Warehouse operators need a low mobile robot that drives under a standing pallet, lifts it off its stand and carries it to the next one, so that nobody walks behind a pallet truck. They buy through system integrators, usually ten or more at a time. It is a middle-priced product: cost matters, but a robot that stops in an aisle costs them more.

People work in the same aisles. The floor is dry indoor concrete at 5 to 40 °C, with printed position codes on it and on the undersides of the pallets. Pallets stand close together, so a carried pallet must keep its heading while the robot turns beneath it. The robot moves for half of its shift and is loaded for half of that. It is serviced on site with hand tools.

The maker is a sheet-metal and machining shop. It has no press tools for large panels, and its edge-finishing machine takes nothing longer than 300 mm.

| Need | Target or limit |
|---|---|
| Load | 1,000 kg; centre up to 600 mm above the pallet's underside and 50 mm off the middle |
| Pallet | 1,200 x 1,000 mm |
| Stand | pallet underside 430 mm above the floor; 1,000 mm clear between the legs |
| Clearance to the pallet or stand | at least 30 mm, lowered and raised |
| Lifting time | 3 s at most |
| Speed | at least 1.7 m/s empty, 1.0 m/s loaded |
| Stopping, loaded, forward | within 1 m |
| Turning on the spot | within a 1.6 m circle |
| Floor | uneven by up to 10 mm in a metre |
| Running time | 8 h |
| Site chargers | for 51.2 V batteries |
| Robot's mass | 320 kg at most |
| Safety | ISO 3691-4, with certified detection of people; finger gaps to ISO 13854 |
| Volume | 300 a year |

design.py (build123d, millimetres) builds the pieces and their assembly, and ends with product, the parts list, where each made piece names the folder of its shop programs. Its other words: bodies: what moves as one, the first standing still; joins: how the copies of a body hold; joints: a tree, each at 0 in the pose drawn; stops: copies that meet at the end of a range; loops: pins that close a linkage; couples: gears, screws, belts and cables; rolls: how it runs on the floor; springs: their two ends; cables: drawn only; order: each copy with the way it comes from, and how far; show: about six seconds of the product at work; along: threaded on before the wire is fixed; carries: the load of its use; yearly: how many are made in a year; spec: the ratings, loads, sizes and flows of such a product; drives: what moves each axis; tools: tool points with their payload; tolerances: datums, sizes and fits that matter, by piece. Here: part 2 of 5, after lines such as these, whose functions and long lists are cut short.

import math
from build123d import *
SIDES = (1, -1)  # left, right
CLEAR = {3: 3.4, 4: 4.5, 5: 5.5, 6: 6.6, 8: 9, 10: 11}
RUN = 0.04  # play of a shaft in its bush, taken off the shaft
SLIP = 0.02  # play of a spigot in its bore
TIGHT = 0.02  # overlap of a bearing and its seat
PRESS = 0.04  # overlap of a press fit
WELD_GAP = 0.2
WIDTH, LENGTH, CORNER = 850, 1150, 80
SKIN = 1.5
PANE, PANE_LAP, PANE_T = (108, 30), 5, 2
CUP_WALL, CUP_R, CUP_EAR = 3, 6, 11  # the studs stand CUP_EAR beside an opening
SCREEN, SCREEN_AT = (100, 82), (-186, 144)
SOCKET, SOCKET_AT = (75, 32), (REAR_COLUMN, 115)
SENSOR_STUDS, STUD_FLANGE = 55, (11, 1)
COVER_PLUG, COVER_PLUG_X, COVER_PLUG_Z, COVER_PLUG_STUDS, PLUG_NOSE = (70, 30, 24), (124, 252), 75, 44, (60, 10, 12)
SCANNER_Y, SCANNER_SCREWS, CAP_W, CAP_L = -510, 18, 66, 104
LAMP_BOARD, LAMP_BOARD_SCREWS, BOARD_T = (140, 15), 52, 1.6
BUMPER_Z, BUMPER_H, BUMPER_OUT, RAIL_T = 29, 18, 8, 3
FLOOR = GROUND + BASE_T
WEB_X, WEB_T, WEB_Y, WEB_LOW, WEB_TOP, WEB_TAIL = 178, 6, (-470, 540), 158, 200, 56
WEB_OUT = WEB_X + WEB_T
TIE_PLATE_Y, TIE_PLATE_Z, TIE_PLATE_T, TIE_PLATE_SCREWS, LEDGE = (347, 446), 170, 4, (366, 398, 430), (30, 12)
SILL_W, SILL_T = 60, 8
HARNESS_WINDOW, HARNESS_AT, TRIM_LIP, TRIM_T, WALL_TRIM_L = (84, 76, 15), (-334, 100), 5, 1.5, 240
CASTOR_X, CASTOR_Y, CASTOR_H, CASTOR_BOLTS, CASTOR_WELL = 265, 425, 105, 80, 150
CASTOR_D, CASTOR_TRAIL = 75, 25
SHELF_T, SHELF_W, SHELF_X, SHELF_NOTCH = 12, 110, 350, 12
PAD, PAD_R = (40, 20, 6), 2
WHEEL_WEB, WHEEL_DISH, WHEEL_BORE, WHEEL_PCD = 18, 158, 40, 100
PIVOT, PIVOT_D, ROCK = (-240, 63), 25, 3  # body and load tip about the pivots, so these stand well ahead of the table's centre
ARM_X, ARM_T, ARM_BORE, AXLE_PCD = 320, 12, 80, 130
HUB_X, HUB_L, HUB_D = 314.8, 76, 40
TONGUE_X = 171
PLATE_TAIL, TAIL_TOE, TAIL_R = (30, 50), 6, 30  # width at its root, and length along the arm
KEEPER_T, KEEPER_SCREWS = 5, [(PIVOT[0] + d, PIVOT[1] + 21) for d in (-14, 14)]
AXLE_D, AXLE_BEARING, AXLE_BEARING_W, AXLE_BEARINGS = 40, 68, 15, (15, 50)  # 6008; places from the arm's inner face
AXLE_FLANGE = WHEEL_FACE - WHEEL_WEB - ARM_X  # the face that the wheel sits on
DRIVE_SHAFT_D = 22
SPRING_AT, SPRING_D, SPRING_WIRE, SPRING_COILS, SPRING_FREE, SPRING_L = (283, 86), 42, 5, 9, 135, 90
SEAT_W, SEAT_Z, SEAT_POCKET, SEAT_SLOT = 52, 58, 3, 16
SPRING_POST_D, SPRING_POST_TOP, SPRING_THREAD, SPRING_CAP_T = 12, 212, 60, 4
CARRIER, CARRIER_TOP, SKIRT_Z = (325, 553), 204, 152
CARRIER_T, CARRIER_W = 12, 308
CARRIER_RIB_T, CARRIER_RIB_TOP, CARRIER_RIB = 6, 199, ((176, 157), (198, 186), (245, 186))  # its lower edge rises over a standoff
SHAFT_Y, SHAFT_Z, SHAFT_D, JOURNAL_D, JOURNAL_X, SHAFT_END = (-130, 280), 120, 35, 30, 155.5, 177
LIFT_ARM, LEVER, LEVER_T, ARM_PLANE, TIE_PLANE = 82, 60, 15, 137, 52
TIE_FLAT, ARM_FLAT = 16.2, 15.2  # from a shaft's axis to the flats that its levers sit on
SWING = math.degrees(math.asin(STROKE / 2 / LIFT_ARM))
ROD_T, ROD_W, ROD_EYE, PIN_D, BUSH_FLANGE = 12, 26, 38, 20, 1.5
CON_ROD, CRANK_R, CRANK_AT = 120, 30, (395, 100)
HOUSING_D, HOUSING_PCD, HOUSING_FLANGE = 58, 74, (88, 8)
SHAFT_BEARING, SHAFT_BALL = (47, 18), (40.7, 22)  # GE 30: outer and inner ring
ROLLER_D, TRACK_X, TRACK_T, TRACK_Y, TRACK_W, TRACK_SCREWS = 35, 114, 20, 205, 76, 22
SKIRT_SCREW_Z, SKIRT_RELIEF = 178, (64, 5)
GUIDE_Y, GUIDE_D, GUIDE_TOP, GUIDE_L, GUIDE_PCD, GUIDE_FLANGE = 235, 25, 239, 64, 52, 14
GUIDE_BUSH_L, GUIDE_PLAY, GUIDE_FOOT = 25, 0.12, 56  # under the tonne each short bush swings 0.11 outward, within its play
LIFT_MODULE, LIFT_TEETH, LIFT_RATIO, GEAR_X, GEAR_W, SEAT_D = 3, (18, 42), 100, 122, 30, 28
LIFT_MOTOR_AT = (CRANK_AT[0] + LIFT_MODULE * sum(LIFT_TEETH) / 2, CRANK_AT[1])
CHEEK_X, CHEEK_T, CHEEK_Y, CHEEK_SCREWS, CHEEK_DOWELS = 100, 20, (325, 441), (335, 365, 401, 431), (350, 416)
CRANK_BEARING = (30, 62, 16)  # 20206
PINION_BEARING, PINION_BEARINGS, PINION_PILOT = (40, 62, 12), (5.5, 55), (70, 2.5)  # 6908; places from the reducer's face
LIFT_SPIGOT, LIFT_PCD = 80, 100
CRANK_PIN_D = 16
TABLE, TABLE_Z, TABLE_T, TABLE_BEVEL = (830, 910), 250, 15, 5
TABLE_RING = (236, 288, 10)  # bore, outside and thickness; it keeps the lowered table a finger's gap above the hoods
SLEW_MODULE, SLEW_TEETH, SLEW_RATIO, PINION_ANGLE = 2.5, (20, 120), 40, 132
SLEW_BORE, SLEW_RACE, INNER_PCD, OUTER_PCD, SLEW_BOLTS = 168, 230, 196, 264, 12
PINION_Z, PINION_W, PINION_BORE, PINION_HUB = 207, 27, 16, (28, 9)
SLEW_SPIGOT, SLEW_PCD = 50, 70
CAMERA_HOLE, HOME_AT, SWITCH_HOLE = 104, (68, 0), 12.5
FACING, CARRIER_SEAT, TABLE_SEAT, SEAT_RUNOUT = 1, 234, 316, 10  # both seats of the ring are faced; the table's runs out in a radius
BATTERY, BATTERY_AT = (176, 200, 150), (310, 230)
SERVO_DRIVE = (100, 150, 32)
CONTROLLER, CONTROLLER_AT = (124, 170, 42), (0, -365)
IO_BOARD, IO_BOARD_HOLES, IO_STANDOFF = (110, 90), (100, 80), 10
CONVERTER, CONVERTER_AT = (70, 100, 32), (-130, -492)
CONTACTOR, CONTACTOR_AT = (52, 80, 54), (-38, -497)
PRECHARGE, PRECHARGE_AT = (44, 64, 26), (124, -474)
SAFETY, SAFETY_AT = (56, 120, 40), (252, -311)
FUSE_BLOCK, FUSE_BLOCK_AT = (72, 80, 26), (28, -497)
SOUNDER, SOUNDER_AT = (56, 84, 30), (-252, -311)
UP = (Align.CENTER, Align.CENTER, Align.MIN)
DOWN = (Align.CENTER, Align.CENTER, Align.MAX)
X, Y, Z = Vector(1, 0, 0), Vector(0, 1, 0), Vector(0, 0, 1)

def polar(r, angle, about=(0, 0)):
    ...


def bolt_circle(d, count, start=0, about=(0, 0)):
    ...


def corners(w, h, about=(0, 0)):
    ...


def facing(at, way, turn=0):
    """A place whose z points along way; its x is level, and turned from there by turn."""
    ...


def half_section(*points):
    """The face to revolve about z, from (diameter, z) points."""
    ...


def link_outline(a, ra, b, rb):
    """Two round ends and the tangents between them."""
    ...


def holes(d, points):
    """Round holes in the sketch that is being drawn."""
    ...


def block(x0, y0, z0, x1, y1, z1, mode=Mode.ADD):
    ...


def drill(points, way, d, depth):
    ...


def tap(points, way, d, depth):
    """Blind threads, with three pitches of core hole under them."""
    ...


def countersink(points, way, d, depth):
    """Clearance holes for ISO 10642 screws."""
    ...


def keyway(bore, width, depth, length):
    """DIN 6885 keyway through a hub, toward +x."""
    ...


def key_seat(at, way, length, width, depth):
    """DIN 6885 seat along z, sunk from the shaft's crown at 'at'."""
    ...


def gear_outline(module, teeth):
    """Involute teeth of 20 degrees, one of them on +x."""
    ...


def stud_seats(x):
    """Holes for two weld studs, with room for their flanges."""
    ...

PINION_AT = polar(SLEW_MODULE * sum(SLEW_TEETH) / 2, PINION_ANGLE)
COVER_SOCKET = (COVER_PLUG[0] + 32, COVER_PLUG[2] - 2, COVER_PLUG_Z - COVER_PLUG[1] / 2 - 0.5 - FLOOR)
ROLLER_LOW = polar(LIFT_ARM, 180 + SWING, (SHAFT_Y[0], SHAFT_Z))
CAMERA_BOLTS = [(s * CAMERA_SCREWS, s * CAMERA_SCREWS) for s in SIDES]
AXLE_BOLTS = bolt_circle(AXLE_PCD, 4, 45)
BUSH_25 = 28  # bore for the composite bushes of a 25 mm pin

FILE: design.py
def make_rocker_hub():
    with BuildPart() as hub:
        revolve(half_section((BUSH_25 + 2, 0), (HUB_D - 2, 0), (HUB_D, 1), (HUB_D, HUB_L - 1), (HUB_D - 2, HUB_L), (BUSH_25 + 2, HUB_L), (BUSH_25, HUB_L - 1), (BUSH_25, 1)), Axis.Z)
    return hub.part


def make_castor_plate():
    """Carries a front castor; its tongue reaches into the web and limits the rocker, and its tapered tail lets the weld run out along the arm."""
    w, tongue, root = SHELF_W / 2, PAD[0] / 2, CASTOR_X - 55
    corner, end = (ARM_X - PLATE_TAIL[0], w), w + PLATE_TAIL[1]
    with BuildPart() as plate:
        with BuildSketch() as outline:
            Polygon((ARM_X, -w), (ARM_X, end), (ARM_X - TAIL_TOE, end), corner, (root, w), (root - 18, tongue), (TONGUE_X, tongue), (TONGUE_X, -tongue), (root - 18, -tongue), (root, -w), align=None)
            fillet(outline.vertices().sort_by_distance(corner)[0], TAIL_R)
            holes(10, corners(CASTOR_BOLTS, CASTOR_BOLTS, (CASTOR_X, 0)))
            holes(50, [(CASTOR_X, 0)])
        extrude(amount=SHELF_T / 2, both=True)
    return plate.part


def make_spring_seat():
    """Welded to a rocker's tail; its slot goes round the post as the rocker is slid onto its pin."""
    w, root = SEAT_W / 2, ARM_X - SPRING_AT[0]
    with BuildPart() as seat:
        with BuildSketch() as outline:
            Polygon((root, -w), (root, w), (-w, w), (-w, -w), align=None)
            fillet(outline.vertices().group_by(Axis.X)[0], 8)
            with Locations((-w, 0)):
                SlotCenterToCenter(SEAT_W, SEAT_SLOT, mode=Mode.SUBTRACT)
        extrude(amount=ARM_T)
        drill([(0, 0, ARM_T)], -Z, SPRING_D + 2, SEAT_POCKET)
    return seat.part


def make_rocker_spring():
    with BuildPart() as spring:
        Cylinder(SPRING_D / 2, SPRING_L, align=UP)
        Hole(SPRING_D / 2 - SPRING_WIRE)
    return spring.part


def make_spring_cap():
    bore, spigot, rim, t = SPRING_POST_D + 0.5, SPRING_D - 2 * SPRING_WIRE - 1, SPRING_D + 2, SPRING_CAP_T
    with BuildPart() as cap:
        revolve(half_section((bore, -8), (spigot - 2, -8), (spigot, -7), (spigot, 0), (rim - 1, 0), (rim, 0.5), (rim, t - 0.5), (rim - 1, t), (bore, t)), Axis.Z)
    return cap.part


PIVOT_START = WEB_X - KEEPER_T - 6
PIVOT_GROOVE = HUB_X + HUB_L + BUSH_FLANGE + 0.3 - PIVOT_START
PIVOT_FLAT = 8.5  # from the pin's axis to the floor of the keeper's slot
KEEPER_SLOT = (WEB_X - PIVOT_START - KEEPER_T - 0.2, WEB_X - PIVOT_START + 0.1)


def make_pivot_pin():
    d, g = PIVOT_D - RUN, PIVOT_GROOVE
    with BuildPart() as pin:
        revolve(half_section((0, 0), (d - 2, 0), (d, 1), (d, g), (23.9, g), (23.9, g + 1.3), (d, g + 1.3), (d, g + 4), (d - 2, g + 5), (0, g + 5)), Axis.Z)  # DIN 471 groove
        block(-d, PIVOT_FLAT, KEEPER_SLOT[0], d, d, KEEPER_SLOT[1], Mode.SUBTRACT)
    return pin.part


def make_keeper():
    with BuildPart() as keeper:
        with BuildSketch():
            with Locations((PIVOT[0], PIVOT[1] + PIVOT_FLAT + 0.2)):
                RectangleRounded(44, 21, 2, align=(Align.CENTER, Align.MIN))
            holes(CLEAR[6], KEEPER_SCREWS)
        extrude(amount=KEEPER_T)
    return keeper.part


AXLE_SHOULDER = AXLE_BEARINGS[1] + AXLE_BEARING_W
SEAL = (47, 62, 6)


def make_axle_housing():
    """z = 0 is the arm's inner face, where the reducer's spigot enters the bore."""
    spigot, rim, nose, clip = ARM_BORE - SLIP, AXLE_PCD + 16, AXLE_FLANGE - 13, AXLE_BEARINGS[0] - 0.1
    with BuildPart() as housing:
        revolve(half_section((AXLE_BEARING + 2, 0.5), (spigot - 2, 0.5), (spigot, 1.5), (spigot, ARM_T), (rim - 1, ARM_T), (rim, ARM_T + 0.5), (rim, ARM_T + 9.5), (rim - 1, ARM_T + 10),
                             (88, ARM_T + 10), (84, ARM_T + 12), (84, nose - 1), (82, nose), (SEAL[1] + 2, nose), (SEAL[1], nose - 1), (SEAL[1], AXLE_SHOULDER), (AXLE_BEARING, AXLE_SHOULDER),
                             (AXLE_BEARING, clip), (71, clip), (71, clip - 2.65), (AXLE_BEARING, clip - 2.65), (AXLE_BEARING, 1.5)), Axis.Z)  # DIN 472 groove
        drill(AXLE_BOLTS, Z, CLEAR[8], nose)
    return housing.part


def spacer(bore, d):
    l = AXLE_BEARINGS[1] - AXLE_BEARINGS[0] - AXLE_BEARING_W
    with BuildPart() as sleeve:
        revolve(half_section((bore, 0), (d - 1, 0), (d, 0.5), (d, l - 0.5), (d - 1, l), (bore, l)), Axis.Z)
    return sleeve.part


def make_bearing_spacer():
    return spacer(61, AXLE_BEARING - 0.2)


def make_race_spacer():
    """Between the inner rings, as long as the spacer between the outer ones."""
    return spacer(AXLE_D + 0.4, AXLE_D + 7)


AXLE_END, AXLE_KEYED, AXLE_RIM = 9, 54, 116


def make_axle():
    seat, spigot, clip, face = AXLE_D + TIGHT, WHEEL_BORE - RUN, AXLE_BEARINGS[0] - 0.1, AXLE_FLANGE
    with BuildPart() as axle:
        revolve(half_section((DRIVE_SHAFT_D + 2, AXLE_END), (seat - 2, AXLE_END), (seat, AXLE_END + 1), (seat, clip - 1.85), (37.5, clip - 1.85), (37.5, clip), (seat, clip), (seat, AXLE_SHOULDER),  # DIN 471 groove
                             (SEAL[0] - 2, AXLE_SHOULDER), (SEAL[0], AXLE_SHOULDER + 1), (SEAL[0], face - 12), (AXLE_RIM - 1, face - 12), (AXLE_RIM, face - 11.5), (AXLE_RIM, face - 0.5), (AXLE_RIM - 1, face),
                             (spigot, face), (spigot, face + 7), (spigot - 2, face + 8), (31, face + 8), (30, face + 7.5), (30, AXLE_KEYED), (DRIVE_SHAFT_D, AXLE_KEYED), (DRIVE_SHAFT_D, AXLE_END + 1)), Axis.Z)
        drill(bolt_circle(WHEEL_PCD, 4), Z, 10, face)
        keyway(DRIVE_SHAFT_D, 6, 2.8, AXLE_KEYED)
    return axle.part


# ---------------------------------------------------------------- lift

HUB_R, LEVER_END, STUD_D, BUSH_20 = 30, 21, 16, 23
STUD_L, STUD_THREAD, ROLLER_WASHER = 32.5, 17, (17, 30, 3)  # KR 35; its plain shank ends inside the washer


def make_lift_shaft():
    """Each lever slides along a flat up to a step, which spaces and clocks it for welding."""
    journal = JOURNAL_D - SLIP
    half = [(SHAFT_D, JOURNAL_X - 0.2), (SHAFT_D - 0.4, JOURNAL_X), (journal, JOURNAL_X), (journal, SHAFT_END - 1), (journal - 2, SHAFT_END), (0, SHAFT_END)]
    with BuildPart() as shaft:
        revolve(half_section(*half, *[(d, -z) for d, z in reversed(half)]), Axis.Z)
        for s in SIDES:
            for start, flat in ((TIE_PLANE, TIE_FLAT), (ARM_PLANE, ARM_FLAT)):
                block(-flat, -SHAFT_D, s * start, -SHAFT_D, SHAFT_D, s * SHAFT_END, Mode.SUBTRACT)
            tap([(0, 0, s * SHAFT_END)], -Z * s, 10, 19)
    return shaft.part


def lever(roller, pin):
    """A plate on a lift shaft, with the arm for a roller along +x, the arm for a rod along +y, or both."""
    with BuildPart() as plate:
        with BuildSketch():
            if roller:
                add(link_outline((0, 0), HUB_R, (LIFT_ARM, 0), LEVER_END))
            if pin:
                add(link_outline((0, 0), HUB_R, (0, LEVER), LEVER_END))
                holes(PIN_D, [(0, LEVER)])
            if roller:
                holes(STUD_D, [(LIFT_ARM, 0)])
            holes(SHAFT_D + WELD_GAP, [(0, 0)])
            with Locations((-(ARM_FLAT if roller else TIE_FLAT) - WELD_GAP / 2, 0)):
                Rectangle(4, 24, align=(Align.MAX, Align.CENTER))
        extrude(amount=LEVER_T)
    return plate.part


def make_bell_crank():
    return lever(True, True)


def make_lift_arm():
    return lever(True, False)


def make_tie_lever():
    return lever(False, True)


def rod(length):
    with BuildPart() as link:
        with BuildSketch() as outline:
            Rectangle(length, ROD_W, align=(Align.MIN, Align.CENTER))
            with Locations((0, 0), (length, 0)):
                Circle(ROD_EYE / 2)
            fillet([v for v in outline.vertices() if abs(abs(v.Y) - ROD_W / 2) < 0.01], 15)
            holes(BUSH_20, [(0, 0), (length, 0)])
        extrude(amount=ROD_T)
    return link.part


def make_tie_rod():
    return rod(SHAFT_Y[1] - SHAFT_Y[0])


def make_connecting_rod():
    return rod(CON_ROD)


PIN_SHIM = (20, 28, 1.5)  # chosen at assembly, from none to 3 thick: EN 10029 lets rod and lever be 1.9 thicker or 1.1 thinner together
PIN_GRIP = ROD_T + BUSH_FLANGE + PIN_SHIM[2] + 0.5  # from under a pin's head to the lever or crank


def pin_head():
    return [(0, 4), (27, 4), (28, 3.5), (28, 0), (PIN_D - RUN, 0)]


def make_link_pin():
    d, g = PIN_D - RUN, -PIN_GRIP - LEVER_T - 0.1
    with BuildPart() as pin:
        revolve(half_section(*pin_head(), (d, g), (19, g), (19, g - 1.3), (d, g - 1.3), (d, g - 3.2), (d - 1.6, g - 4), (0, g - 4)), Axis.Z)  # DIN 471 groove
    return pin.part


def make_crank_pin():
    d, tip = CRANK_PIN_D + PRESS, -PIN_GRIP - GEAR_W + 2
    with BuildPart() as pin:
        revolve(half_section(*pin_head(), (PIN_D - RUN, -PIN_GRIP), (d, -PIN_GRIP), (d, tip + 2), (d - 1.4, tip), (0, tip)), Axis.Z)
    return pin.part


HOUSING_L = WEB_OUT - JOURNAL_X
BALL_MIDDLE = SHAFT_BALL[1] / 2 - HOUSING_L
BEARING_CLIP = BALL_MIDDLE + SHAFT_BEARING[1] / 2 + 0.1


def housing(*bore):
    """Holds a lift shaft's spherical bearing; z = 0 seats on the outside of the web. bore: its corners from the flange inward."""
    spigot, (rim, t), seat = HOUSING_D - SLIP, HOUSING_FLANGE, SHAFT_BEARING[0]
    with BuildPart() as sleeve:
        revolve(half_section((spigot - 2, -HOUSING_L), (spigot, 1 - HOUSING_L), (spigot, 0), (rim - 1, 0), (rim, 0.5), (rim, t - 0.5), (rim - 1, t), (seat + 2, t), (seat, t - 1), *bore), Axis.Z)
        drill(bolt_circle(HOUSING_PCD, 3, 90), Z, CLEAR[6], t)
    return sleeve.part


def make_shaft_housing():
    """On the left: a lip and a circlip locate the bearing, and with it the shaft."""
    seat, lip = SHAFT_BEARING[0], BALL_MIDDLE - SHAFT_BEARING[1] / 2
    return housing((seat, BEARING_CLIP + 1.85), (49.5, BEARING_CLIP + 1.85), (49.5, BEARING_CLIP), (seat, BEARING_CLIP), (seat, lip), (seat - 4, lip), (seat - 4, -HOUSING_L))  # DIN 472 groove


def make_floating_housing():
    """On the right: the bearing slides in a plain bore, and takes up 3 either way of the welded frame's width."""
    return housing((SHAFT_BEARING[0], 0.5 - HOUSING_L), (SHAFT_BEARING[0] + 1, -HOUSING_L))


TRACK_FOOT = FLOOR + SILL_T + PAD[2]
CARRIER_Z = CARRIER_TOP - CARRIER_T


def make_track_block():
    """Hangs under the carrier; a roller runs in its slot. Drawn in (y, z); z = 0 is its outer face."""
    with BuildPart() as track:
        with BuildSketch() as outline:
            with Locations((0, TRACK_FOOT)):
                Rectangle(TRACK_W, CARRIER_Z - TRACK_FOOT, align=(Align.CENTER, Align.MIN))
            fillet(outline.vertices().group_by(Axis.Y)[0], 6)
            with Locations((0, ROLLER_LOW[1] - 0.15)):
                SlotCenterToCenter(18, ROLLER_D + 0.3, mode=Mode.SUBTRACT)
            holes(36, [(0, 140)])
            holes(5, [(0, SKIRT_SCREW_Z)])
        extrude(amount=-TRACK_T)
        tap([(s * TRACK_SCREWS, CARRIER_Z, -TRACK_T / 2) for s in SIDES], -Y, 8, 15)
    return track.part


TRACK_BOLTS = [(s * (TRACK_X + TRACK_T / 2), e * TRACK_Y + d * TRACK_SCREWS) for e in (-1, 1) for s in SIDES for d in SIDES]
GUIDE_BOLTS = [p for e in (-1, 1) for p in bolt_circle(GUIDE_PCD, 3, -90 * e, (0, e * GUIDE_Y))]
SLEW_REDUCER_BOLTS = bolt_circle(SLEW_PCD, 4, 45, PINION_AT)
RING_DOWELS = bolt_circle(SLEW_BORE - RUN - 8, 3, 60)  # they centre the slewing ring by its bore


def make_carrier_plate():
    with BuildPart() as plate:
        with BuildSketch():
            RectangleRounded(CARRIER_W, CARRIER[1] - 4 * SKIN - 1, 6)
            holes(CAMERA_HOLE, [(0, 0)])
            holes(10, bolt_circle(INNER_PCD, SLEW_BOLTS, 15))
            holes(CLEAR[6] + 0.4, GUIDE_BOLTS)  # room to set each housing on its post
            holes(SLEW_SPIGOT, [PINION_AT])
            holes(GUIDE_D + 3, [(0, s * GUIDE_Y) for s in SIDES])
            holes(SWITCH_HOLE, [HOME_AT])
        extrude(amount=CARRIER_T)
        drill([(0, 0, CARRIER_T)], -Z, CARRIER_SEAT, FACING)
        drill([(x, y, CARRIER_T - FACING) for x, y in RING_DOWELS], -Z, 8, 7.5)
        countersink([(x, y, CARRIER_T) for x, y in TRACK_BOLTS], -Z, 8, CARRIER_T)
        countersink([(x, y, CARRIER_T) for x, y in SLEW_REDUCER_BOLTS], -Z, 6, CARRIER_T)
    return plate.part


def make_carrier_rib():
    """Welded along an edge of the carrier, from track block to track block; drawn in (y, z)."""
    half = [*CARRIER_RIB, (CARRIER_RIB[-1][0], CARRIER_RIB_TOP)]
    with BuildPart() as rib:
        with BuildSketch() as outline:
            Polygon(*half, *[(-y, z) for y, z in reversed(half)], align=None)
            fillet([v for v in outline.vertices() if abs(v.X) < CARRIER_RIB[-1][0] - 1], 6)
        extrude(amount=CARRIER_RIB_T)
    return rib.part


def make_guide_post():
    foot, d, h = GUIDE_D - RUN, GUIDE_D - GUIDE_PLAY, GUIDE_TOP - FLOOR
    with BuildPart() as post:
        revolve(half_section((0, 0), (foot - 1, 0), (foot, 0.5), (foot, GUIDE_FOOT), (d, GUIDE_FOOT), (d, h - 2), (d - 2, h), (0, h)), Axis.Z)
        tap([(0, 0, 0)], Z, 6, 17)
    return post.part


def make_guide_housing():
    rim, t = GUIDE_PCD + 15, GUIDE_FLANGE
    with BuildPart() as sleeve:
        revolve(half_section((BUSH_25 + 1, 0), (rim - 1, 0), (rim, -0.5), (rim, 0.5 - t), (rim - 1, -t), (40, -t), (38, -1 - t), (38, 1 - GUIDE_L), (36, -GUIDE_L),
                             (BUSH_25 + 2, -GUIDE_L), (BUSH_25, 1 - GUIDE_L), (BUSH_25, -0.5)), Axis.Z)
        drill(bolt_circle(GUIDE_PCD, 3), -Z, 6, t)
    return sleeve.part


GEAR_CHEEK_R, PINION_SCREWS = 62, [polar(LIFT_PCD / 2, angle) for angle in (-90, 0, 90)]
PINION_SEAT = PINION_BEARING[1] + SLIP  # the outer rings find their place, and retaining compound then holds them
LIFT_BOLTS = bolt_circle(LIFT_PCD, 4, 45, LIFT_MOTOR_AT)


def cheek(outline, seat_from, way):
    """Holds a bearing of the crankshaft; dowelled to the base plate, and bolted between it and the tie plate."""
    front, rear = CHEEK_Y
    with BuildPart() as plate:
        with BuildSketch():
            Polygon((front, FLOOR), *outline, (rear, TIE_PLATE_Z), (front + 30, TIE_PLATE_Z), (front, FLOOR + 34), align=None)
            holes(CRANK_BEARING[1] - 8, [CRANK_AT])
        extrude(amount=CHEEK_T)
        drill([(*CRANK_AT, seat_from)], way, CRANK_BEARING[1] - TIGHT, CRANK_BEARING[2])
        tap([(y, FLOOR, CHEEK_T / 2) for y in CHEEK_SCREWS], Y, 6, 17)
        tap([(y, TIE_PLATE_Z, CHEEK_T / 2) for y in TIE_PLATE_SCREWS], -Y, 8, 19)
        drill([(y, FLOOR, CHEEK_T / 2) for y in CHEEK_DOWELS], Y, 8, 13)
    return plate.part


def make_crank_cheek():
    return cheek([(CHEEK_Y[1], FLOOR)], 0, Z)


def make_gear_cheek():
    """Also carries the lift reducer, the pinion's inner bearing, and the housing of its outer one."""
    y, z = (c + GEAR_CHEEK_R for c in LIFT_MOTOR_AT)
    with BuildPart() as plate:
        add(cheek([(y, FLOOR), (y, z - 16), (y - 16, z), (CHEEK_Y[1] + 8, z)], CHEEK_T, -Z))
        drill([LIFT_MOTOR_AT], Z, PINION_SEAT, CHEEK_T)
        drill([(*LIFT_MOTOR_AT, CHEEK_T)], -Z, LIFT_SPIGOT, PINION_BEARINGS[0])
        drill([LIFT_MOTOR_AT], Z, *PINION_PILOT)
        drill([Vector(LIFT_MOTOR_AT) + p for p in PINION_SCREWS], Z, 8, CHEEK_T)
        countersink(LIFT_BOLTS, Z, 8, CHEEK_T)
    return plate.part


PINION_FLANGE, PINION_BARREL, PINION_MOUTH = (118, 10), 76, 21


def make_pinion_housing():
    """Holds the lift pinion's outer bearing, and is open toward the gear on -x; z = 0 is the reducer's face."""
    (rim, t), pilot, seat, d = PINION_FLANGE, PINION_PILOT[0] - SLIP, PINION_SEAT, PINION_BARREL
    foot, top, end = CHEEK_T + 0.5 - PINION_PILOT[1], CHEEK_T + t, PINION_BEARINGS[1] + PINION_BEARING[2] + 1
    with BuildPart() as shell:
        revolve(half_section((seat + 1, foot), (pilot - 1, foot), (pilot, foot + 0.5), (pilot, CHEEK_T), (rim - 1, CHEEK_T), (rim, CHEEK_T + 0.5), (rim, top - 0.5), (rim - 1, top),
                             (d + 4, top), (d, top + 2), (d, end - 1), (d - 2, end), (seat + 1, end), (seat, end - 0.5), (seat, foot + 0.5)), Axis.Z)
        block(-PINION_MOUTH, -rim, 0, -rim, rim, PINION_BEARINGS[1] - 1, Mode.SUBTRACT)
        drill([(x, y, CHEEK_T) for x, y in PINION_SCREWS], Z, CLEAR[8], t)
    return shell.part


CRANKSHAFT_D, CRANK_KEY_X, KEY_8 = 38, GEAR_X + GEAR_W / 2, 25


def make_crankshaft():
    journal, seat, end = CRANK_BEARING[0] + TIGHT, SEAT_D + PRESS, GEAR_X + GEAR_W - 0.5
    half = [(CRANKSHAFT_D, CHEEK_X - 0.7), (CRANKSHAFT_D - 1, CHEEK_X - 0.2), (journal, CHEEK_X - 0.2), (journal, GEAR_X - 0.3), (journal - 0.6, GEAR_X), (seat, GEAR_X), (seat, end - 1), (seat - 1.4, end), (0, end)]
    with BuildPart() as shaft:
        revolve(half_section(*half, *[(d, -z) for d, z in reversed(half)]), Axis.Z)
        for s in SIDES:
            key_seat((seat / 2, 0, s * CRANK_KEY_X), -X, KEY_8, 8, 4 + PRESS / 2)
    return shaft.part


def lead_in(bore, z0, z1):
    """Chamfers both mouths of a bore on the z axis."""
    for z, way in ((z0, 1), (z1, -1)):
        revolve(half_section((0, z), (bore + 1, z), (bore, z + way / 2), (0, z + way / 2)), Axis.Z, mode=Mode.SUBTRACT)


def make_crank_gear():
    with BuildPart() as wheel:
        extrude(gear_outline(LIFT_MODULE, LIFT_TEETH[1]), GEAR_W, dir=Z)
        Hole(SEAT_D / 2)
        lead_in(SEAT_D, 0, GEAR_W)
        keyway(SEAT_D, 8, 3.3, GEAR_W)
        drill([(-CRANK_R, 0)], Z, CRANK_PIN_D, GEAR_W)
    return wheel.part


def make_crank():
    with BuildPart() as crank:
        with BuildSketch():
            add(link_outline((0, 0), 28, (-CRANK_R, 0), ROD_EYE / 2))
            holes(SEAT_D, [(0, 0)])
            holes(CRANK_PIN_D, [(-CRANK_R, 0)])
        extrude(amount=GEAR_W)
        keyway(SEAT_D, 8, 3.3, GEAR_W)
    return crank.part


LIFT_SHAFT_D, LIFT_KEY, TABLE_KEY, PINION_COLLAR = 25, 56, 32, 45
LIFT_TEETH_Z, SLEEVE_END = GEAR_X - 1 - CHEEK_X, PINION_BEARINGS[1] + PINION_BEARING[2]


def make_lift_pinion():
    """A sleeve that runs in two bearings of its own, so that the reducer's shaft brings only torque; z = 0 is the reducer's face."""
    (first, second), w, journal = PINION_BEARINGS, PINION_BEARING[2], PINION_BEARING[0] + TIGHT
    with BuildPart() as pinion:
        revolve(half_section((0, first), (journal - 1, first), (journal, first + 0.5), (journal, first + w), (PINION_COLLAR, first + w), (PINION_COLLAR, second),
                             (journal, second), (journal, SLEEVE_END - 0.5), (journal - 1, SLEEVE_END), (0, SLEEVE_END)), Axis.Z)
        extrude(Pos(0, 0, LIFT_TEETH_Z) * gear_outline(LIFT_MODULE, LIFT_TEETH[0]), GEAR_W + 2, dir=Z)
        Hole(LIFT_SHAFT_D / 2)
        lead_in(LIFT_SHAFT_D, first, SLEEVE_END)
        keyway(LIFT_SHAFT_D, 8, 3.3, SLEEVE_END)
    return pinion.part


def make_table_pinion():
    """Its hub reaches down into the carrier plate, and makes room for a long key."""
    d, l = PINION_HUB
    with BuildPart() as pinion:
        extrude(gear_outline(SLEW_MODULE, SLEW_TEETH[0]), PINION_W, dir=Z)
        revolve(half_section((0, -l), (d - 1, -l), (d, 0.5 - l), (d, 0), (0, 0)), Axis.Z)
        Hole(PINION_BORE / 2)
        lead_in(PINION_BORE, -l, PINION_W)
        keyway(PINION_BORE, 5, 2.3, PINION_W)
    return pinion.part


# ---------------------------------------------------------------- circuit boards


def make_io_board():
    with BuildPart() as board:
        with BuildSketch():
            RectangleRounded(*IO_BOARD, 3)
            holes(3.2, corners(*IO_BOARD_HOLES))
        extrude(amount=BOARD_T)
    return board.part


def make_lamp_board():
    with BuildPart() as board:
        with BuildSketch():
            RectangleRounded(*LAMP_BOARD, 1)
            holes(3.2, [(s * LAMP_BOARD_SCREWS, 0) for s in SIDES])
        extrude(amount=BOARD_T)
    return board.part

# ---------------------------------------------------------------- standard parts


def hexagon(across, z, height, mode=Mode.ADD):
    extrude(Face(Wire.make_polygon([(*polar(across / math.sqrt(3), 60 * k), z) for k in range(6)])), height, dir=Z, mode=mode)


def screw(d, length, head, socket):
    with BuildPart() as part:
        revolve(half_section(*head, (d, 0.1 * d - length), (0.8 * d, -length), (0, -length)), Axis.Z)
        hexagon(socket, head[0][1] - 0.45 * d, d, Mode.SUBTRACT)
    return part.part


def make_cap_screw(d, length):  # ISO 4762
    head, socket = {3: (5.5, 2.5), 4: (7, 3), 5: (8.5, 4), 6: (10, 5), 8: (13, 6), 10: (16, 8)}[d]
    return screw(d, length, [(0, d), (0.9 * head, d), (head, 0.9 * d), (head, 0), (d, 0)], socket)


def make_button_screw(d, length):  # ISO 7380
    head, socket = {4: (7.6, 2.5), 5: (9.5, 3), 6: (10.5, 4), 10: (17.5, 6)}[d]
    return screw(d, length, [(0, 0.55 * d), (0.75 * d, 0.55 * d), (0.78 * head, 0.36 * d), (head, 0.08 * d), (head, 0), (d, 0)], socket)


def make_sunk_screw(d, length):  # ISO 10642
    return screw(d, length, [(0, 0), (2.24 * d, 0), (d, -0.62 * d)], {6: 4, 8: 5, 10: 6}[d])


def make_hexagon_screw(d, length, across, head):  # ISO 4017
    with BuildPart() as part:
        hexagon(across, 0, head)
        Cylinder(d / 2, length, align=DOWN)
    return part.part


def make_lock_nut():  # ISO 7040 M12
    with BuildPart() as nut:
        hexagon(18, 0, 10.8)
        revolve(half_section((0, 10.8), (16.9, 10.8), (16.9, 13.2), (14.4, 14.4), (0, 14.4)), Axis.Z)
        Hole(SPRING_POST_D / 2)
    return nut.part


def make_nut(d, across, height):
    with BuildPart() as nut:
        hexagon(across, 0, height)
        Hole(d / 2)
    return nut.part


def make_ring(bore, outside, length):
    """A washer, sleeve, seal or wrapped bush."""
    with BuildPart() as ring:
        Cylinder(outside / 2, length, align=UP)
        Hole(bore / 2)
    return ring.part


def make_flanged_bush(bore, outside, length, flange):
    wall = (outside - bore) / 2
    with BuildPart() as bush:
        revolve(half_section((bore + 1, wall), (flange, wall), (flange, 0), (outside, 0), (outside, wall - length + 0.6), (outside - 0.4, wall - length), (bore, wall - length), (bore, wall - 0.5)), Axis.Z)
    return bush.part


def make_shaft_circlip(groove, t, width):  # DIN 471
    with BuildPart() as ring:
        with BuildSketch():
            with Locations((0, 0.2 * width)):
                Circle(groove / 2 + 0.8 * width)
            with Locations((0, -groove / 2 - width / 2)):
                RectangleRounded(4.4 * width, 1.6 * width, 0.4 * width)
            Circle(groove / 2, mode=Mode.SUBTRACT)
            Rectangle(1.4 * width, groove, align=(Align.CENTER, Align.MAX), mode=Mode.SUBTRACT)
            holes(2, [(s * 1.45 * width, -groove / 2 - width / 2) for s in SIDES])
        extrude(amount=t)
    return ring.part


def make_bore_circlip(groove, t, width):  # DIN 472
    with BuildPart() as ring:
        with BuildSketch():
            Circle(groove / 2)
            Circle(groove / 2 - width, mode=Mode.SUBTRACT)
            Rectangle(1.5 * width, groove, align=(Align.CENTER, Align.MAX), mode=Mode.SUBTRACT)
            holes(2.5, [polar(groove / 2 - width / 2, 270 + s * 14) for s in SIDES])
        extrude(amount=t)
    return ring.part


def make_key(width, height, length):  # DIN 6885 A
    with BuildPart() as key:
        with BuildSketch():
            SlotOverall(length, width)
        extrude(amount=height)
        chamfer(key.edges().filter_by(Plane.XY), 0.3)
    return key.part


def make_dowel(d, length):  # ISO 2338
    with BuildPart() as dowel:
        Cylinder(d / 2, length, align=UP)
        chamfer(dowel.edges().filter_by(GeomType.CIRCLE), d / 10)
    return dowel.part


def make_window_trim():  # a strip whose ends butt, drawn as a closed ring
    """Edge trim round a web's harness window; z = 0 is the middle of the web."""
    w, h, r = HARNESS_WINDOW
    with BuildPart() as trim:
        for grow, half, mode in ((TRIM_LIP, WEB_T / 2 + TRIM_T, Mode.ADD), (-TRIM_T, WEB_T, Mode.SUBTRACT)):
            with BuildSketch():
                RectangleRounded(w + 2 * grow, h + 2 * grow, r + grow)
            extrude(amount=half, both=True, mode=mode)
        with BuildSketch():
            Rectangle(2 * w, 2 * h)
            RectangleRounded(w, h, r, mode=Mode.SUBTRACT)
        extrude(amount=WEB_T / 2, both=True, mode=Mode.SUBTRACT)
    return trim.part


def make_wall_trim():
    with BuildPart() as trim:
        block(-WALL_TRIM_L / 2, -WEB_T / 2 - TRIM_T, -TRIM_LIP, WALL_TRIM_L / 2, WEB_T / 2 + TRIM_T, TRIM_T)
        fillet(trim.edges().filter_by(Axis.X).group_by(Axis.Z)[-1], 2)
        Box(WALL_TRIM_L, WEB_T, TRIM_LIP, align=DOWN, mode=Mode.SUBTRACT)
    return trim.part


def make_lead_bush():
    with BuildPart() as bush:
        revolve(half_section((4, 1.5), (10, 1.5), (10, 0), (7.4, 0), (7.4, 1 - RAIL_T), (6.6, 0.2 - RAIL_T), (4, 0.2 - RAIL_T)), Axis.Z)
    return bush.part


def make_weld_stud():  # M4 x 10
    d, t = STUD_FLANGE
    with BuildPart() as stud:
        revolve(half_section((0, 0), (d, 0), (d, t), (3.5, t), (3.5, 2), (4, 2), (4, 9.6), (3.2, 10), (0, 10)), Axis.Z)
    return stud.part


def make_flange_nut():  # M4
    with BuildPart() as nut:
        hexagon(7, 0, 4.6)
        revolve(half_section((0, 0), (10, 0), (10, 0.8), (7, 1.5), (0, 1.5)), Axis.Z)
        Hole(2)
    return nut.part


def make_standoff(d, across, length, stud):
    with BuildPart() as standoff:
        with BuildSketch():
            RegularPolygon(across / 2, 6, major_radius=False, rotation=30)
        extrude(amount=length)
        Cylinder(d / 2, stud, align=DOWN)
        drill([(0, 0, length)], -Z, d, 2 * d)
    return standoff.part


def bearing_ring(edge, middle, width, side):
    """One ring of a rolling bearing, from its seat to the pitch circle of the balls or rollers."""
    with BuildPart() as ring:
        near = middle + 0.1 * side
        revolve(half_section((edge, 0.6), (edge - 1.2 * side, 0), (near + 4 * side, 0), (near + 4 * side, 1), (near, 1), (near, width - 1),
                             (near + 4 * side, width - 1), (near + 4 * side, width), (edge - 1.2 * side, width), (edge, width - 0.6)), Axis.Z)
    return ring.part


def make_inner_ring(bore, outside, width):
    return bearing_ring(bore, (bore + outside) / 2, width, -1)


def make_outer_ring(bore, outside, width):
    return bearing_ring(outside, (bore + outside) / 2, width, 1)


def make_shaft_ball():
    """The inner ring of a spherical plain bearing."""
    d, w = SHAFT_BALL
    with BuildPart() as ring:
        Sphere(d / 2)
        Box(d + 1, d + 1, w, mode=Mode.INTERSECT)
        Hole(JOURNAL_D / 2)
    return ring.part


def make_shaft_bearing():
    d, w = SHAFT_BEARING
    with BuildPart() as ring:
        Cylinder(d / 2, w)
        chamfer(ring.edges().filter_by(GeomType.CIRCLE), 0.6)
        Sphere(SHAFT_BALL[0] / 2 + 0.05, mode=Mode.SUBTRACT)
    return ring.part


def make_cam_follower():  # the roller turns on needles, but is drawn in one with its stud
    """KR 35; z = 0 bears on the arm, the roller is above it."""
    with BuildPart() as follower:
        revolve(half_section((0, 19.5), (27, 19.5), (27, 18.8), (ROLLER_D - 1, 18.8), (ROLLER_D, 18.3), (ROLLER_D, 1.3), (ROLLER_D - 1, 0.8), (27, 0.8), (27, 0),
                             (STUD_D, 0), (STUD_D, 1 - STUD_L), (STUD_D - 2, -STUD_L), (0, -STUD_L)), Axis.Z)
        hexagon(6, 13.5, 6, Mode.SUBTRACT)
    return follower.part


# ---------------------------------------------------------------- motors, reducers, slewing ring and castors
# A motor or reducer has its mounting face on z = 0 and its shaft along +z.

BIG_MOTOR = dict(frame=80, length=95, flange=10, pcd=90, screw=6, spigot=70, shaft=19, stub=32, rotor=48, hub=50, clamp=5)
SMALL_MOTOR = dict(frame=60, length=75, flange=8, pcd=70, screw=5, spigot=50, shaft=14, stub=26, rotor=34, hub=38, clamp=4)
BRAKE_L, ENCODER_L, PLUG_H, PLUGS = 30, 20, 18, (-20, -40)  # power plug and encoder plug, on +y
WHEEL_REDUCER_L, LIFT_REDUCER_L, SLEW_BOX, SLEW_REDUCER_L = 80, 110, 70, 75


def make_stator(m):
    with BuildPart() as stator:
        with BuildSketch():
            RectangleRounded(m["frame"], m["frame"], 6)
            holes(CLEAR[m["screw"]], bolt_circle(m["pcd"], 4, 45))
        extrude(amount=-m["flange"])
        with BuildSketch(Plane.XY.offset(-m["flange"])):
            Rectangle(m["frame"], m["frame"])
            with Locations(*corners(m["frame"], m["frame"])):
                RectangleRounded(30, 30, 6, mode=Mode.SUBTRACT)
        extrude(amount=m["flange"] - m["length"])
        Cylinder(m["spigot"] / 2 - SLIP, 3, align=UP)
        for z in PLUGS:
            block(-14, m["frame"] / 2, z - 8, 14, m["frame"] / 2 + PLUG_H, z + 8)
        drill([(0, 0, -14)], -Z, m["rotor"] + 1, m["length"] - 24)
        drill([(0, 0, 3)], -Z, m["shaft"] + 0.1, m["length"] + 3)
    return stator.part


def make_rotor(m):
    tail = -m["length"] - BRAKE_L - 10
    with BuildPart() as rotor:
        revolve(half_section((0, m["stub"]), (m["shaft"] - 1, m["stub"]), (m["shaft"], m["stub"] - 0.5), (m["shaft"], -14.2), (m["rotor"], -14.2), (m["rotor"], 10.2 - m["length"]),
                             (m["shaft"], 10.2 - m["length"]), (m["shaft"], tail), (0, tail)), Axis.Z)
    return rotor.part


def make_brake(m):
    d, top = m["frame"] - 6, -m["length"]
    with BuildPart() as brake:
        revolve(half_section((m["shaft"] + 0.1, top), (d, top), (d, top - 6), (d - 4, top - 6), (d - 4, top - 11), (d, top - 11), (d, top - BRAKE_L), (m["shaft"] + 0.1, top - BRAKE_L)), Axis.Z)
    return brake.part


def make_encoder(m):
    with BuildPart() as encoder:
        with Locations((0, 0, -m["length"] - BRAKE_L)):
            Cylinder(m["frame"] / 2 - 7, ENCODER_L, align=DOWN)
            fillet(encoder.edges().sort_by(Axis.Z)[0], 3)
            Cylinder(m["shaft"] / 2 + 0.05, 11, align=DOWN, mode=Mode.SUBTRACT)
    return encoder.part


def clamp_seat(m):
    """Where the head of the screw in a clamping hub bears."""
    return Vector(m["clamp"], 0.3 * m["hub"], 11)


def motor_adapter(m, place):
    """The square end of a reducer that a motor is screwed to; place: the motor's face."""
    with Locations(place):
        Box(m["frame"], m["frame"], 20, align=UP)
        Cylinder(m["spigot"] / 2, 3.5, align=UP, mode=Mode.SUBTRACT)
        Cylinder(m["hub"] / 2 + 0.05, m["stub"] + 7, align=UP, mode=Mode.SUBTRACT)
        with PolarLocations(m["pcd"] / 2, 4, 45):
            Cylinder(m["screw"] / 2, 13, align=UP, mode=Mode.SUBTRACT)
        with Locations(facing(clamp_seat(m), X)):
            Cylinder(m["clamp"], m["frame"], align=UP, mode=Mode.SUBTRACT)


def make_reducer_input(m):
    """The sun shaft with its slit clamping hub, drawn from the motor's face."""
    d, top, seat = m["hub"], m["stub"] + 6.9, clamp_seat(m)
    with BuildPart() as hub:
        revolve(half_section((m["shaft"], 4), (d, 4), (d, top), (0, top), (0, m["stub"] + 1), (m["shaft"], m["stub"] + 1)), Axis.Z)
        block(-0.75, 0, 0, 0.75, d, 20, Mode.SUBTRACT)
        block(-d, 0, 18.5, d, d, 20, Mode.SUBTRACT)
        drill([seat], X, 1.9 * m["clamp"], d)
        drill([seat], -X, CLEAR[m["clamp"]], seat.X)
        drill([seat], -X, m["clamp"], d)
    return hub.part


def planet_room(d, length):
    """The room of the planet carrier, which reaches back to the input hub."""
    drill([(0, 0, -10)], -Z, d, length - BIG_MOTOR["stub"] - 17)
    drill([(0, 0, -10)], Z, 32.1, 20)


def make_wheel_reducer():
    with BuildPart() as case:
        with BuildSketch():
            RectangleRounded(110, 110, 10)
            holes(8, AXLE_BOLTS)
        extrude(amount=-15)
        Cylinder(45, WHEEL_REDUCER_L - 20, align=DOWN)
        Cylinder(AXLE_BEARING / 2 - SLIP, 5, align=UP)
        motor_adapter(BIG_MOTOR, Pos(0, 0, -WHEEL_REDUCER_L))
        planet_room(70, WHEEL_REDUCER_L)
    return case.part


def make_lift_reducer():
    with BuildPart() as case:
        Cylinder(57, LIFT_REDUCER_L - 20, align=DOWN)
        Cylinder(LIFT_SPIGOT / 2 - SLIP, 5, align=UP)
        drill(bolt_circle(LIFT_PCD, 4, 45), -Z, 8, 18)
        motor_adapter(BIG_MOTOR, Pos(0, 0, -LIFT_REDUCER_L))
        planet_room(84, LIFT_REDUCER_L)
    return case.part


def planet_carrier(room, length, shoulder, d, tip):
    back = BIG_MOTOR["stub"] + 7.1 - length
    return half_section((0, back), (room - 1, back), (room - 1, -10.1), (32, -10.1), (32, shoulder), (d - SLIP, shoulder), (d - SLIP, tip - 1), (d - 2, tip), (0, tip))


WHEEL_KEY_Z, TABLE_PINION_Z = 33, PINION_Z - CARRIER_Z
LIFT_TIP, TABLE_TIP, TABLE_SHOULDER = SLEEVE_END - 0.5, TABLE_PINION_Z + PINION_W - 0.5, TABLE_PINION_Z - PINION_HUB[1]
LIFT_KEY_Z, TABLE_KEY_Z = PINION_BEARINGS[0] + 2 + LIFT_KEY / 2, TABLE_SHOULDER + 1.5 + TABLE_KEY / 2


def make_wheel_reducer_output():
    with BuildPart() as shaft:
        revolve(planet_carrier(70, WHEEL_REDUCER_L, 6, DRIVE_SHAFT_D, AXLE_KEYED), Axis.Z)
        key_seat((DRIVE_SHAFT_D / 2, 0, WHEEL_KEY_Z), -X, 32, 6, 3.5)
    return shaft.part


def make_lift_reducer_output():
    with BuildPart() as shaft:
        revolve(planet_carrier(84, LIFT_REDUCER_L, PINION_BEARINGS[0], LIFT_SHAFT_D, LIFT_TIP), Axis.Z)
        key_seat((LIFT_SHAFT_D / 2, 0, LIFT_KEY_Z), -X, LIFT_KEY, 8, 4)
        drill([(0, 0, LIFT_TIP)], -Z, 8, 19)
    return shaft.part


SLEW_MOTOR_FACE = facing((SLEW_REDUCER_L, 0, -SLEW_BOX / 2), -X, -90)  # the clamp screw faces down


def make_table_reducer():
    with BuildPart() as case:
        with BuildSketch():
            RectangleRounded(SLEW_BOX, SLEW_BOX, 5)
        extrude(amount=-SLEW_BOX)
        with Locations(SLEW_MOTOR_FACE):
            Cylinder(30, SLEW_REDUCER_L, align=UP)
        Cylinder(SLEW_SPIGOT / 2 - SLIP, 5, align=UP)
        drill(bolt_circle(SLEW_PCD, 4, 45), -Z, 6, 12)
        motor_adapter(SMALL_MOTOR, SLEW_MOTOR_FACE)
        drill([(0, 0, -16)], -Z, 2 * (SLEW_REDUCER_L - SMALL_MOTOR["stub"] - 7) - 20, 40)
        with Locations(SLEW_MOTOR_FACE):
            Cylinder(6.05, SLEW_REDUCER_L, align=UP, mode=Mode.SUBTRACT)
        drill([(0, 0, -16)], Z, 24.1, 30)
    return case.part


def make_table_reducer_input():
    with BuildPart() as hub:
        add(make_reducer_input(SMALL_MOTOR))
        with Locations((0, 0, SMALL_MOTOR["stub"] + 5)):
            Cylinder(6, 12, align=UP)  # the bevel pinion's shank
    return hub.part


def make_table_reducer_output():
    d = 2 * (SLEW_REDUCER_L - SMALL_MOTOR["stub"] - 7) - 21
    with BuildPart() as shaft:
        revolve(half_section((0, -55.9), (d, -55.9), (d, -16.1), (24, -16.1), (24, TABLE_SHOULDER), (PINION_BORE - SLIP, TABLE_SHOULDER), (PINION_BORE - SLIP, TABLE_TIP - 1), (PINION_BORE - 2, TABLE_TIP), (0, TABLE_TIP)), Axis.Z)
        key_seat((PINION_BORE / 2, 0, TABLE_KEY_Z), -X, TABLE_KEY, 5, 3)
        drill([(0, 0, TABLE_TIP)], -Z, 6, 14)
    return shaft.part


SLEW_Z = CARRIER_TOP - FACING
SLEW_H = TABLE_Z + FACING - TABLE_RING[2] - SLEW_Z


def raceway(d):
    """The parting of the slewing ring's races, with the ball track as a vee."""
    return [(d, SLEW_H / 2 - 7), (d + 12, SLEW_H / 2), (d, SLEW_H / 2 + 7)]


def make_slewing_inner_ring():
    d, top = SLEW_RACE - 0.1, SLEW_H - 4
    with BuildPart() as ring:
        revolve(half_section((SLEW_BORE, 0), (d, 0), *raceway(d), (d, top), (SLEW_BORE, top)), Axis.Z)
        with Locations((0, 0, top)), PolarLocations(INNER_PCD / 2, SLEW_BOLTS, 15):
            CounterBoreHole(CLEAR[10] / 2, 9, 10)
    return ring.part


def make_slewing_gear_ring():
    d = SLEW_RACE + 0.1
    with BuildPart() as ring:
        extrude(Pos(0, 0, 4) * gear_outline(SLEW_MODULE, SLEW_TEETH[1]), PINION_W - 2, dir=Z)
        with Locations((0, 0, 4)):
            Cylinder(OUTER_PCD / 2 + 12, SLEW_H - 4, align=UP)
        revolve(half_section((0, 0), (d, 0), *raceway(d), (d, SLEW_H), (0, SLEW_H)), Axis.Z, mode=Mode.SUBTRACT)
        drill([(x, y, SLEW_H) for x, y in bolt_circle(OUTER_PCD, SLEW_BOLTS, 15)], -Z, 10, 22)
    return ring.part


CASTOR_AXLE = (0, CASTOR_TRAIL, CASTOR_D / 2 - CASTOR_H)


def make_castor_top():
    with BuildPart() as top:
        with BuildSketch():
            RectangleRounded(100, 100, 10)
            holes(CLEAR[10], corners(CASTOR_BOLTS, CASTOR_BOLTS))
        extrude(amount=-6)
        revolve(half_section((0, -6), (84, -6), (84, -14), (24, -14), (24, -20), (32, -20), (32, -24), (0, -24)), Axis.Z)
    return top.part


def make_castor_fork():
    with BuildPart() as fork:
        with Locations((0, 0, -14.05)):
            Cylinder(42, 13, align=DOWN)
        with BuildSketch(Plane.YZ):
            Polygon((-30, -26), (CASTOR_TRAIL - 14, CASTOR_AXLE[2] - 8), (CASTOR_TRAIL + 14, CASTOR_AXLE[2] - 14), (40, -26), align=None)
        extrude(amount=7, both=True)
        with Locations(facing(CASTOR_AXLE, X)):
            Cylinder(7.45, 56)
        for s in SIDES:
            with Locations(facing(Vector(CASTOR_AXLE) + X * s * 26.2, X * s)):
                Cylinder(11, 3, align=UP)
        revolve(half_section((0, -14), (24.1, -14), (24.1, -19.95), (32.4, -19.95), (32.4, -24.4), (0, -24.4)), Axis.Z, mode=Mode.SUBTRACT)
    return fork.part


def make_castor_wheel():
    with BuildPart() as wheel:
        Cylinder(CASTOR_D / 2, 22, align=UP)
        fillet(wheel.edges().filter_by(GeomType.CIRCLE), 3)
        with Locations((0, 0, 22)):
            CounterBoreHole(7.5, 20, 3.2)
    return wheel.part


# ---------------------------------------------------------------- controls, sensors and electrics
# What sits in a wall has z = 0 on its seat and +z outward.


def make_stop_body():
    with BuildPart() as body:
        revolve(half_section((0, -13), (22, -13), (22, 0), (47, 0), (47, 3), (30, 5), (29, 11), (18.2, 11), (18.2, 3), (0, 3)), Axis.Z)
    return body.part


def make_stop_head():
    with BuildPart() as head:
        with Locations((0, 0, 16)):
            Cylinder(16, 13, align=UP)
        fillet(head.edges().sort_by(Axis.Z)[-1], 6)
        with Locations((0, 0, 8)):
            Cylinder(9.05, 10, align=UP)
    return head.part


STOP_DEPTH = 42


def make_stop_contacts():
    with BuildPart() as contacts:
        Cylinder(14.5, 12, align=DOWN)
        block(-15, -15, -12, 15, 15, -18)
        for s in SIDES:
            block(s * 0.5, -19, -18, s * 10.5, 19, -STOP_DEPTH)
        drill([(0, 0, 0)], -Z, 22, 11)
    return contacts.part


BUTTON_DEPTH = 32


def button_barrel(bezel):
    revolve(half_section((0, -BUTTON_DEPTH), (17, -BUTTON_DEPTH), (17, -16), (19, -16), (19, 0), (bezel, 0), (bezel, 2), (bezel - 2, 3), (0, 3)), Axis.Z)


def make_selector():
    with BuildPart() as selector:
        button_barrel(24)
    return selector.part


def make_selector_knob():
    with BuildPart() as knob:
        with Locations((0, 0, 3)):
            Cylinder(9.5, 3, align=UP)
            Box(18, 5, 13, rotation=(0, 0, 45), align=UP)
        fillet(knob.edges().group_by(Axis.Z)[-1], 1.5)
    return knob.part


def make_key_switch():
    """With its key, and the spare key that hangs from it."""
    with BuildPart() as switch:
        button_barrel(21)
        with BuildSketch(Plane.YZ):
            Rectangle(7, 12, align=(Align.CENTER, Align.MIN))
            with Locations((0, 19)):
                Circle(8.5)
            with Locations((-7, 27)):
                Circle(6)
            with Locations((-20, 27)):
                SlotOverall(22, 6)
            holes(5, [(0, 19), (-7.5, 28)])
        extrude(amount=1, both=True)
    return switch.part


def make_push_button(bezel):
    with BuildPart() as button:
        button_barrel(bezel)
        Cylinder(bezel / 2 - 3, 6, align=UP)
        fillet(button.edges().sort_by(Axis.Z)[-1], 1.5)
    return button.part


def stud_flange(size, stud):
    """The flange by which a unit hangs on two weld studs behind the wall."""
    with BuildSketch() as flange:
        RectangleRounded(2 * stud + 16, size[1] + 8, 4)
    extrude(flange.sketch, -CUP_WALL)
    stud_seats(stud)


SCREEN_DEPTH, SOCKET_DEPTH, SENSOR_DEPTH = 26, 26, 20


def make_screen():
    with BuildPart() as screen:
        stud_flange(SCREEN, SCREEN[0] / 2 + CUP_EAR)
        with BuildSketch(Plane.XY.offset(-SCREEN_DEPTH)):
            RectangleRounded(*SCREEN, 3)
        extrude(amount=SCREEN_DEPTH + SKIN + 3)
        block(-43, -26, SKIN + 1, 43, 26, SKIN + 3, Mode.SUBTRACT)
    return screen.part


def make_screen_glass():
    with BuildPart() as glass:
        block(-43, -26, SKIN + 1, 43, 26, SKIN + 2.2)
    return glass.part


def make_charging_contact(side):
    """Its foot is moulded into the socket."""
    with BuildPart() as contact:
        with Locations((18 * side, 0, 2 - SOCKET_DEPTH)):
            Box(24, 14, 8, align=UP)
            chamfer(contact.edges().group_by(Axis.Z)[-1], 1.5)
            Box(28, 18, 1.5, align=UP)
    return contact.part


def make_charging_socket():
    with BuildPart() as socket:
        stud_flange(SOCKET, SOCKET[0] / 2 + CUP_EAR + 3)
        with BuildSketch():
            RectangleRounded(SOCKET[0] + 6, SOCKET[1] + 6, 4)
        extrude(amount=-SOCKET_DEPTH)
        with BuildSketch():
            RectangleRounded(*SOCKET, 3)
        extrude(amount=5 - SOCKET_DEPTH, mode=Mode.SUBTRACT)
        add([make_charging_contact(s) for s in SIDES], mode=Mode.SUBTRACT)
    return socket.part


def make_range_sensor():  # looks through an oval window
    with BuildPart() as sensor:
        stud_flange((0, 12), SENSOR_STUDS)
        block(-46, -10, 0, 46, 10, -SENSOR_DEPTH)
        block(-43, -10, 0, 43, 10, -PANE_T - 0.3, Mode.SUBTRACT)
        drill([(s * 14, 0, 0) for s in SIDES], -Z, 12, 6)
    return sensor.part


def make_cover_plug():  # its insert floats, and finds the socket by its taper
    (w, h, depth), (nose_w, nose_h, nose_t) = COVER_PLUG, PLUG_NOSE
    middle = -CUP_WALL - COVER_SOCKET[1] / 2
    with BuildPart() as plug:
        stud_flange((0, 12), COVER_PLUG_STUDS)
        block(-w / 2, -h / 2, 0, w / 2, h / 2, -depth)
        block(-nose_w / 2, -h / 2, middle - nose_t / 2, nose_w / 2, -h / 2 - nose_h, middle + nose_t / 2)
        chamfer(plug.edges().group_by(Axis.Y)[0], 2.5)
    return plug.part


def make_cover_socket():
    l, w, h = COVER_SOCKET
    with BuildPart() as socket:
        with BuildSketch():
            RectangleRounded(l, w, 3)
            holes(CLEAR[4] + 0.5, [(s * (l / 2 - 6), 0) for s in SIDES])
        extrude(amount=3)
        Box(COVER_PLUG[0], w, h, align=UP)
        with Locations((0, 0, h)):
            Box(PLUG_NOSE[0] + 0.2, PLUG_NOSE[2], PLUG_NOSE[1] + 1, align=DOWN, mode=Mode.SUBTRACT)
    return socket.part


def make_antenna():
    with BuildPart() as antenna:
        Box(80, 20, 1.2, align=DOWN)
        block(-5, -5, 0, 5, 5, -6)
    return antenna.part


def make_scanner():
    with BuildPart() as scanner:
        revolve(half_section((0, 0), (53, 0), (53, 9), (49, 11), (45, 11), (45, 53), (41, 55), (0, 55)), Axis.Z)
        drill([(s * SCANNER_SCREWS, 0) for s in SIDES], Z, 4, 8)
    return scanner.part


def make_camera(tapped):  # with its ring light
    with BuildPart() as camera:
        with BuildSketch():
            RectangleRounded(54, 54, 4)
        extrude(amount=6)
        with BuildSketch():
            RectangleRounded(34, 50, 3)
        extrude(amount=28)
        revolve(half_section((0, 28), (44, 28), (48, 38), (38, 38), (30, 32), (20, 32), (20, 42), (0, 42)), Axis.Z)
        drill(CAMERA_BOLTS, Z, 4 if tapped else CLEAR[4], 6)
    return camera.part


SWITCH_L = 60


def make_proximity_switch():  # its face is z = 0
    with BuildPart() as switch:
        Cylinder(6, SWITCH_L - 8, align=DOWN)
        Cylinder(4.5, SWITCH_L, align=DOWN)
    return switch.part


TERMINAL_H = 10


def cased_unit(size, fins, plugs):
    """A boxed unit with a foot at each end for one screw; fins: their places in x; plugs: (x, y, width, length) on its top."""
    w, l, h = size
    with BuildPart() as unit:
        with BuildSketch():
            RectangleRounded(w, l, 3)
            holes(CLEAR[4] + 0.5, [(0, e * (l / 2 - 6)) for e in SIDES])
        extrude(amount=3)
        block(-w / 2, 12 - l / 2, 3, w / 2, l / 2 - 12, h)
        for x in fins:
            block(x - 1, 14 - l / 2, h, x + 1, l / 2 - 14, h + 6)
        for x, y, a, b in plugs:
            block(x - a / 2, y - b / 2, h, x + a / 2, y + b / 2, h + TERMINAL_H)
    return unit.part


DRIVE_PLUGS = dict(supply=(26, -45), motor=(26, 20), encoder=(0, 20), bus=(0, -45), safety=(0, -12))


def make_servo_drive():
    return cased_unit(SERVO_DRIVE, range(-46, -15, 6), [(x, y, 16, 24) for x, y in DRIVE_PLUGS.values()])


CONTROLLER_SOCKETS = 62  # a row of sockets at each end


def make_controller():
    with BuildPart() as controller:
        add(cased_unit(CONTROLLER, [], [(0, e * CONTROLLER_SOCKETS, 116, 14) for e in SIDES]))
        drill([(x, y, CONTROLLER[2]) for x, y in corners(*IO_BOARD_HOLES)], -Z, 3, 8)
    return controller.part


def make_converter():
    return cased_unit(CONVERTER, range(0, 35, 6), [(-20, 20, 14, 18), (-20, 0, 14, 10), (-20, -20, 14, 18)])  # 48 V, remote switch, 24 V


def make_contactor():
    return cased_unit(CONTACTOR, [], [(0, 16, 50, 16), (-14, -16, 10, 12)])  # main terminals; coil and mirror contact


def make_precharge_unit():
    return cased_unit(PRECHARGE, [], [(0, e * 10, 20, 10) for e in SIDES])


SAFETY_ROWS = 16


def make_safety_controller():
    return cased_unit(SAFETY, [], [(s * SAFETY_ROWS, 0, 14, 92) for s in SIDES])


def make_fuse_block():
    return cased_unit(FUSE_BLOCK, [], [(0, e * 16, 70, 18) for e in SIDES])


def make_sounder():
    with BuildPart() as sounder:
        add(cased_unit(SOUNDER, [], []))
        with Locations((0, 0, SOUNDER[2] - 8)):
            Cone(8, 24, 8, align=UP, mode=Mode.SUBTRACT)
    return sounder.part


BATTERY_PLUGS = (-70, -30, 30, 70)  # plus, minus, bus and charge, from front to rear


def make_battery():
    w, l, h = BATTERY
    with BuildPart() as pack:
        with BuildSketch():
            RectangleRounded(w, l + 30, 5)
            holes(CLEAR[5] + 0.5, corners(w - 40, l + 16))
        extrude(amount=5)
        with BuildSketch():
            RectangleRounded(w, l, 6)
        extrude(amount=h)
        block(10, -50, h - 14, 45, 50, h, Mode.SUBTRACT)
        block(24, -50, h - 6, 31, 50, h)  # the handle
        for y in BATTERY_PLUGS:
            block(-57, y - 12, h, -33, y + 12, h + 18)
    return pack.part


# ---------------------------------------------------------------- where everything sits; left before right, front before rear

ENDS = (-1, 1)  # front, rear
HERE, REAR, TURNED_OVER = Pos(), Rot(0, 0, 180), Rot(180, 0, 0)


def along(x):
    """For a plate that is drawn in (y, z) and grows toward +x."""
    return Plane.YZ.offset(x).location


def across(y):
    """For a plate that is drawn in (x, z) and grows toward -y."""
    return Plane.XZ.offset(-y).location


def both_sides(inner, t):
    return [along(inner), along(-inner - t)]


def outward(x, points, way=1):
    """At the (y, z) points on both sides of the robot, facing out (or in, with way -1)."""
    return [facing((s * x, y, z), X * s * way) for s in SIDES for y, z in points]


def upright(z, points, way=1):
    return [facing((x, y, z), Z * way) for x, y in points]


def on(hosts, *places):
    return [host * place for host in hosts for place in places]


def end_wall(x, z):
    return facing((x, SKIN - LENGTH / 2, z), -Y)


def side_wall(s, y, z):
    return facing((s * (WIDTH / 2 - SKIN), y, z), X * s)


def bearing_of(a, b):
    return math.degrees(math.atan2(b[1] - a[1], b[0] - a[0]))


def crank_angle(arm_angle):
    """Where the crank pin stands when the lift arms stand at arm_angle; both count from +y toward +z."""
    pin = polar(LEVER, arm_angle + 90, (SHAFT_Y[1], SHAFT_Z))
    d = math.dist(pin, CRANK_AT)
    return bearing_of(pin, CRANK_AT) - math.degrees(math.acos((CON_ROD**2 - d**2 - CRANK_R**2) / (2 * d * CRANK_R)))


ARM_DOWN = 180 + SWING
CRANK_DOWN = crank_angle(ARM_DOWN)
SHAFTS = [(y, SHAFT_Z) for y in SHAFT_Y]
ROLLERS = [polar(LIFT_ARM, ARM_DOWN, at) for at in SHAFTS]
LEVER_PINS = [polar(LEVER, ARM_DOWN + 90, at) for at in SHAFTS]
CRANK_PIN = polar(CRANK_R, CRANK_DOWN, CRANK_AT)
TIE_X, CON_X = TIE_PLANE + LEVER_T + BUSH_FLANGE, ARM_PLANE + LEVER_T + BUSH_FLANGE
TIE_HEAD, CON_HEAD = TIE_PLANE + LEVER_T + PIN_GRIP, ARM_PLANE + LEVER_T + PIN_GRIP
SWITCH_X = WEB_X - 6
GUARD_STANDOFF = CARRIER[0] / 2 - SKIN - TRACK_X - TRACK_T
GEAR_STEP, RING_STEP = LIFT_TEETH[1] / LIFT_TEETH[0], SLEW_TEETH[1] / SLEW_TEETH[0]


def turned(places, at, angle):
    """Plates drawn in (y, z), moved to 'at' and turned there."""
    return on(places, Pos(*at) * Rot(0, 0, angle))
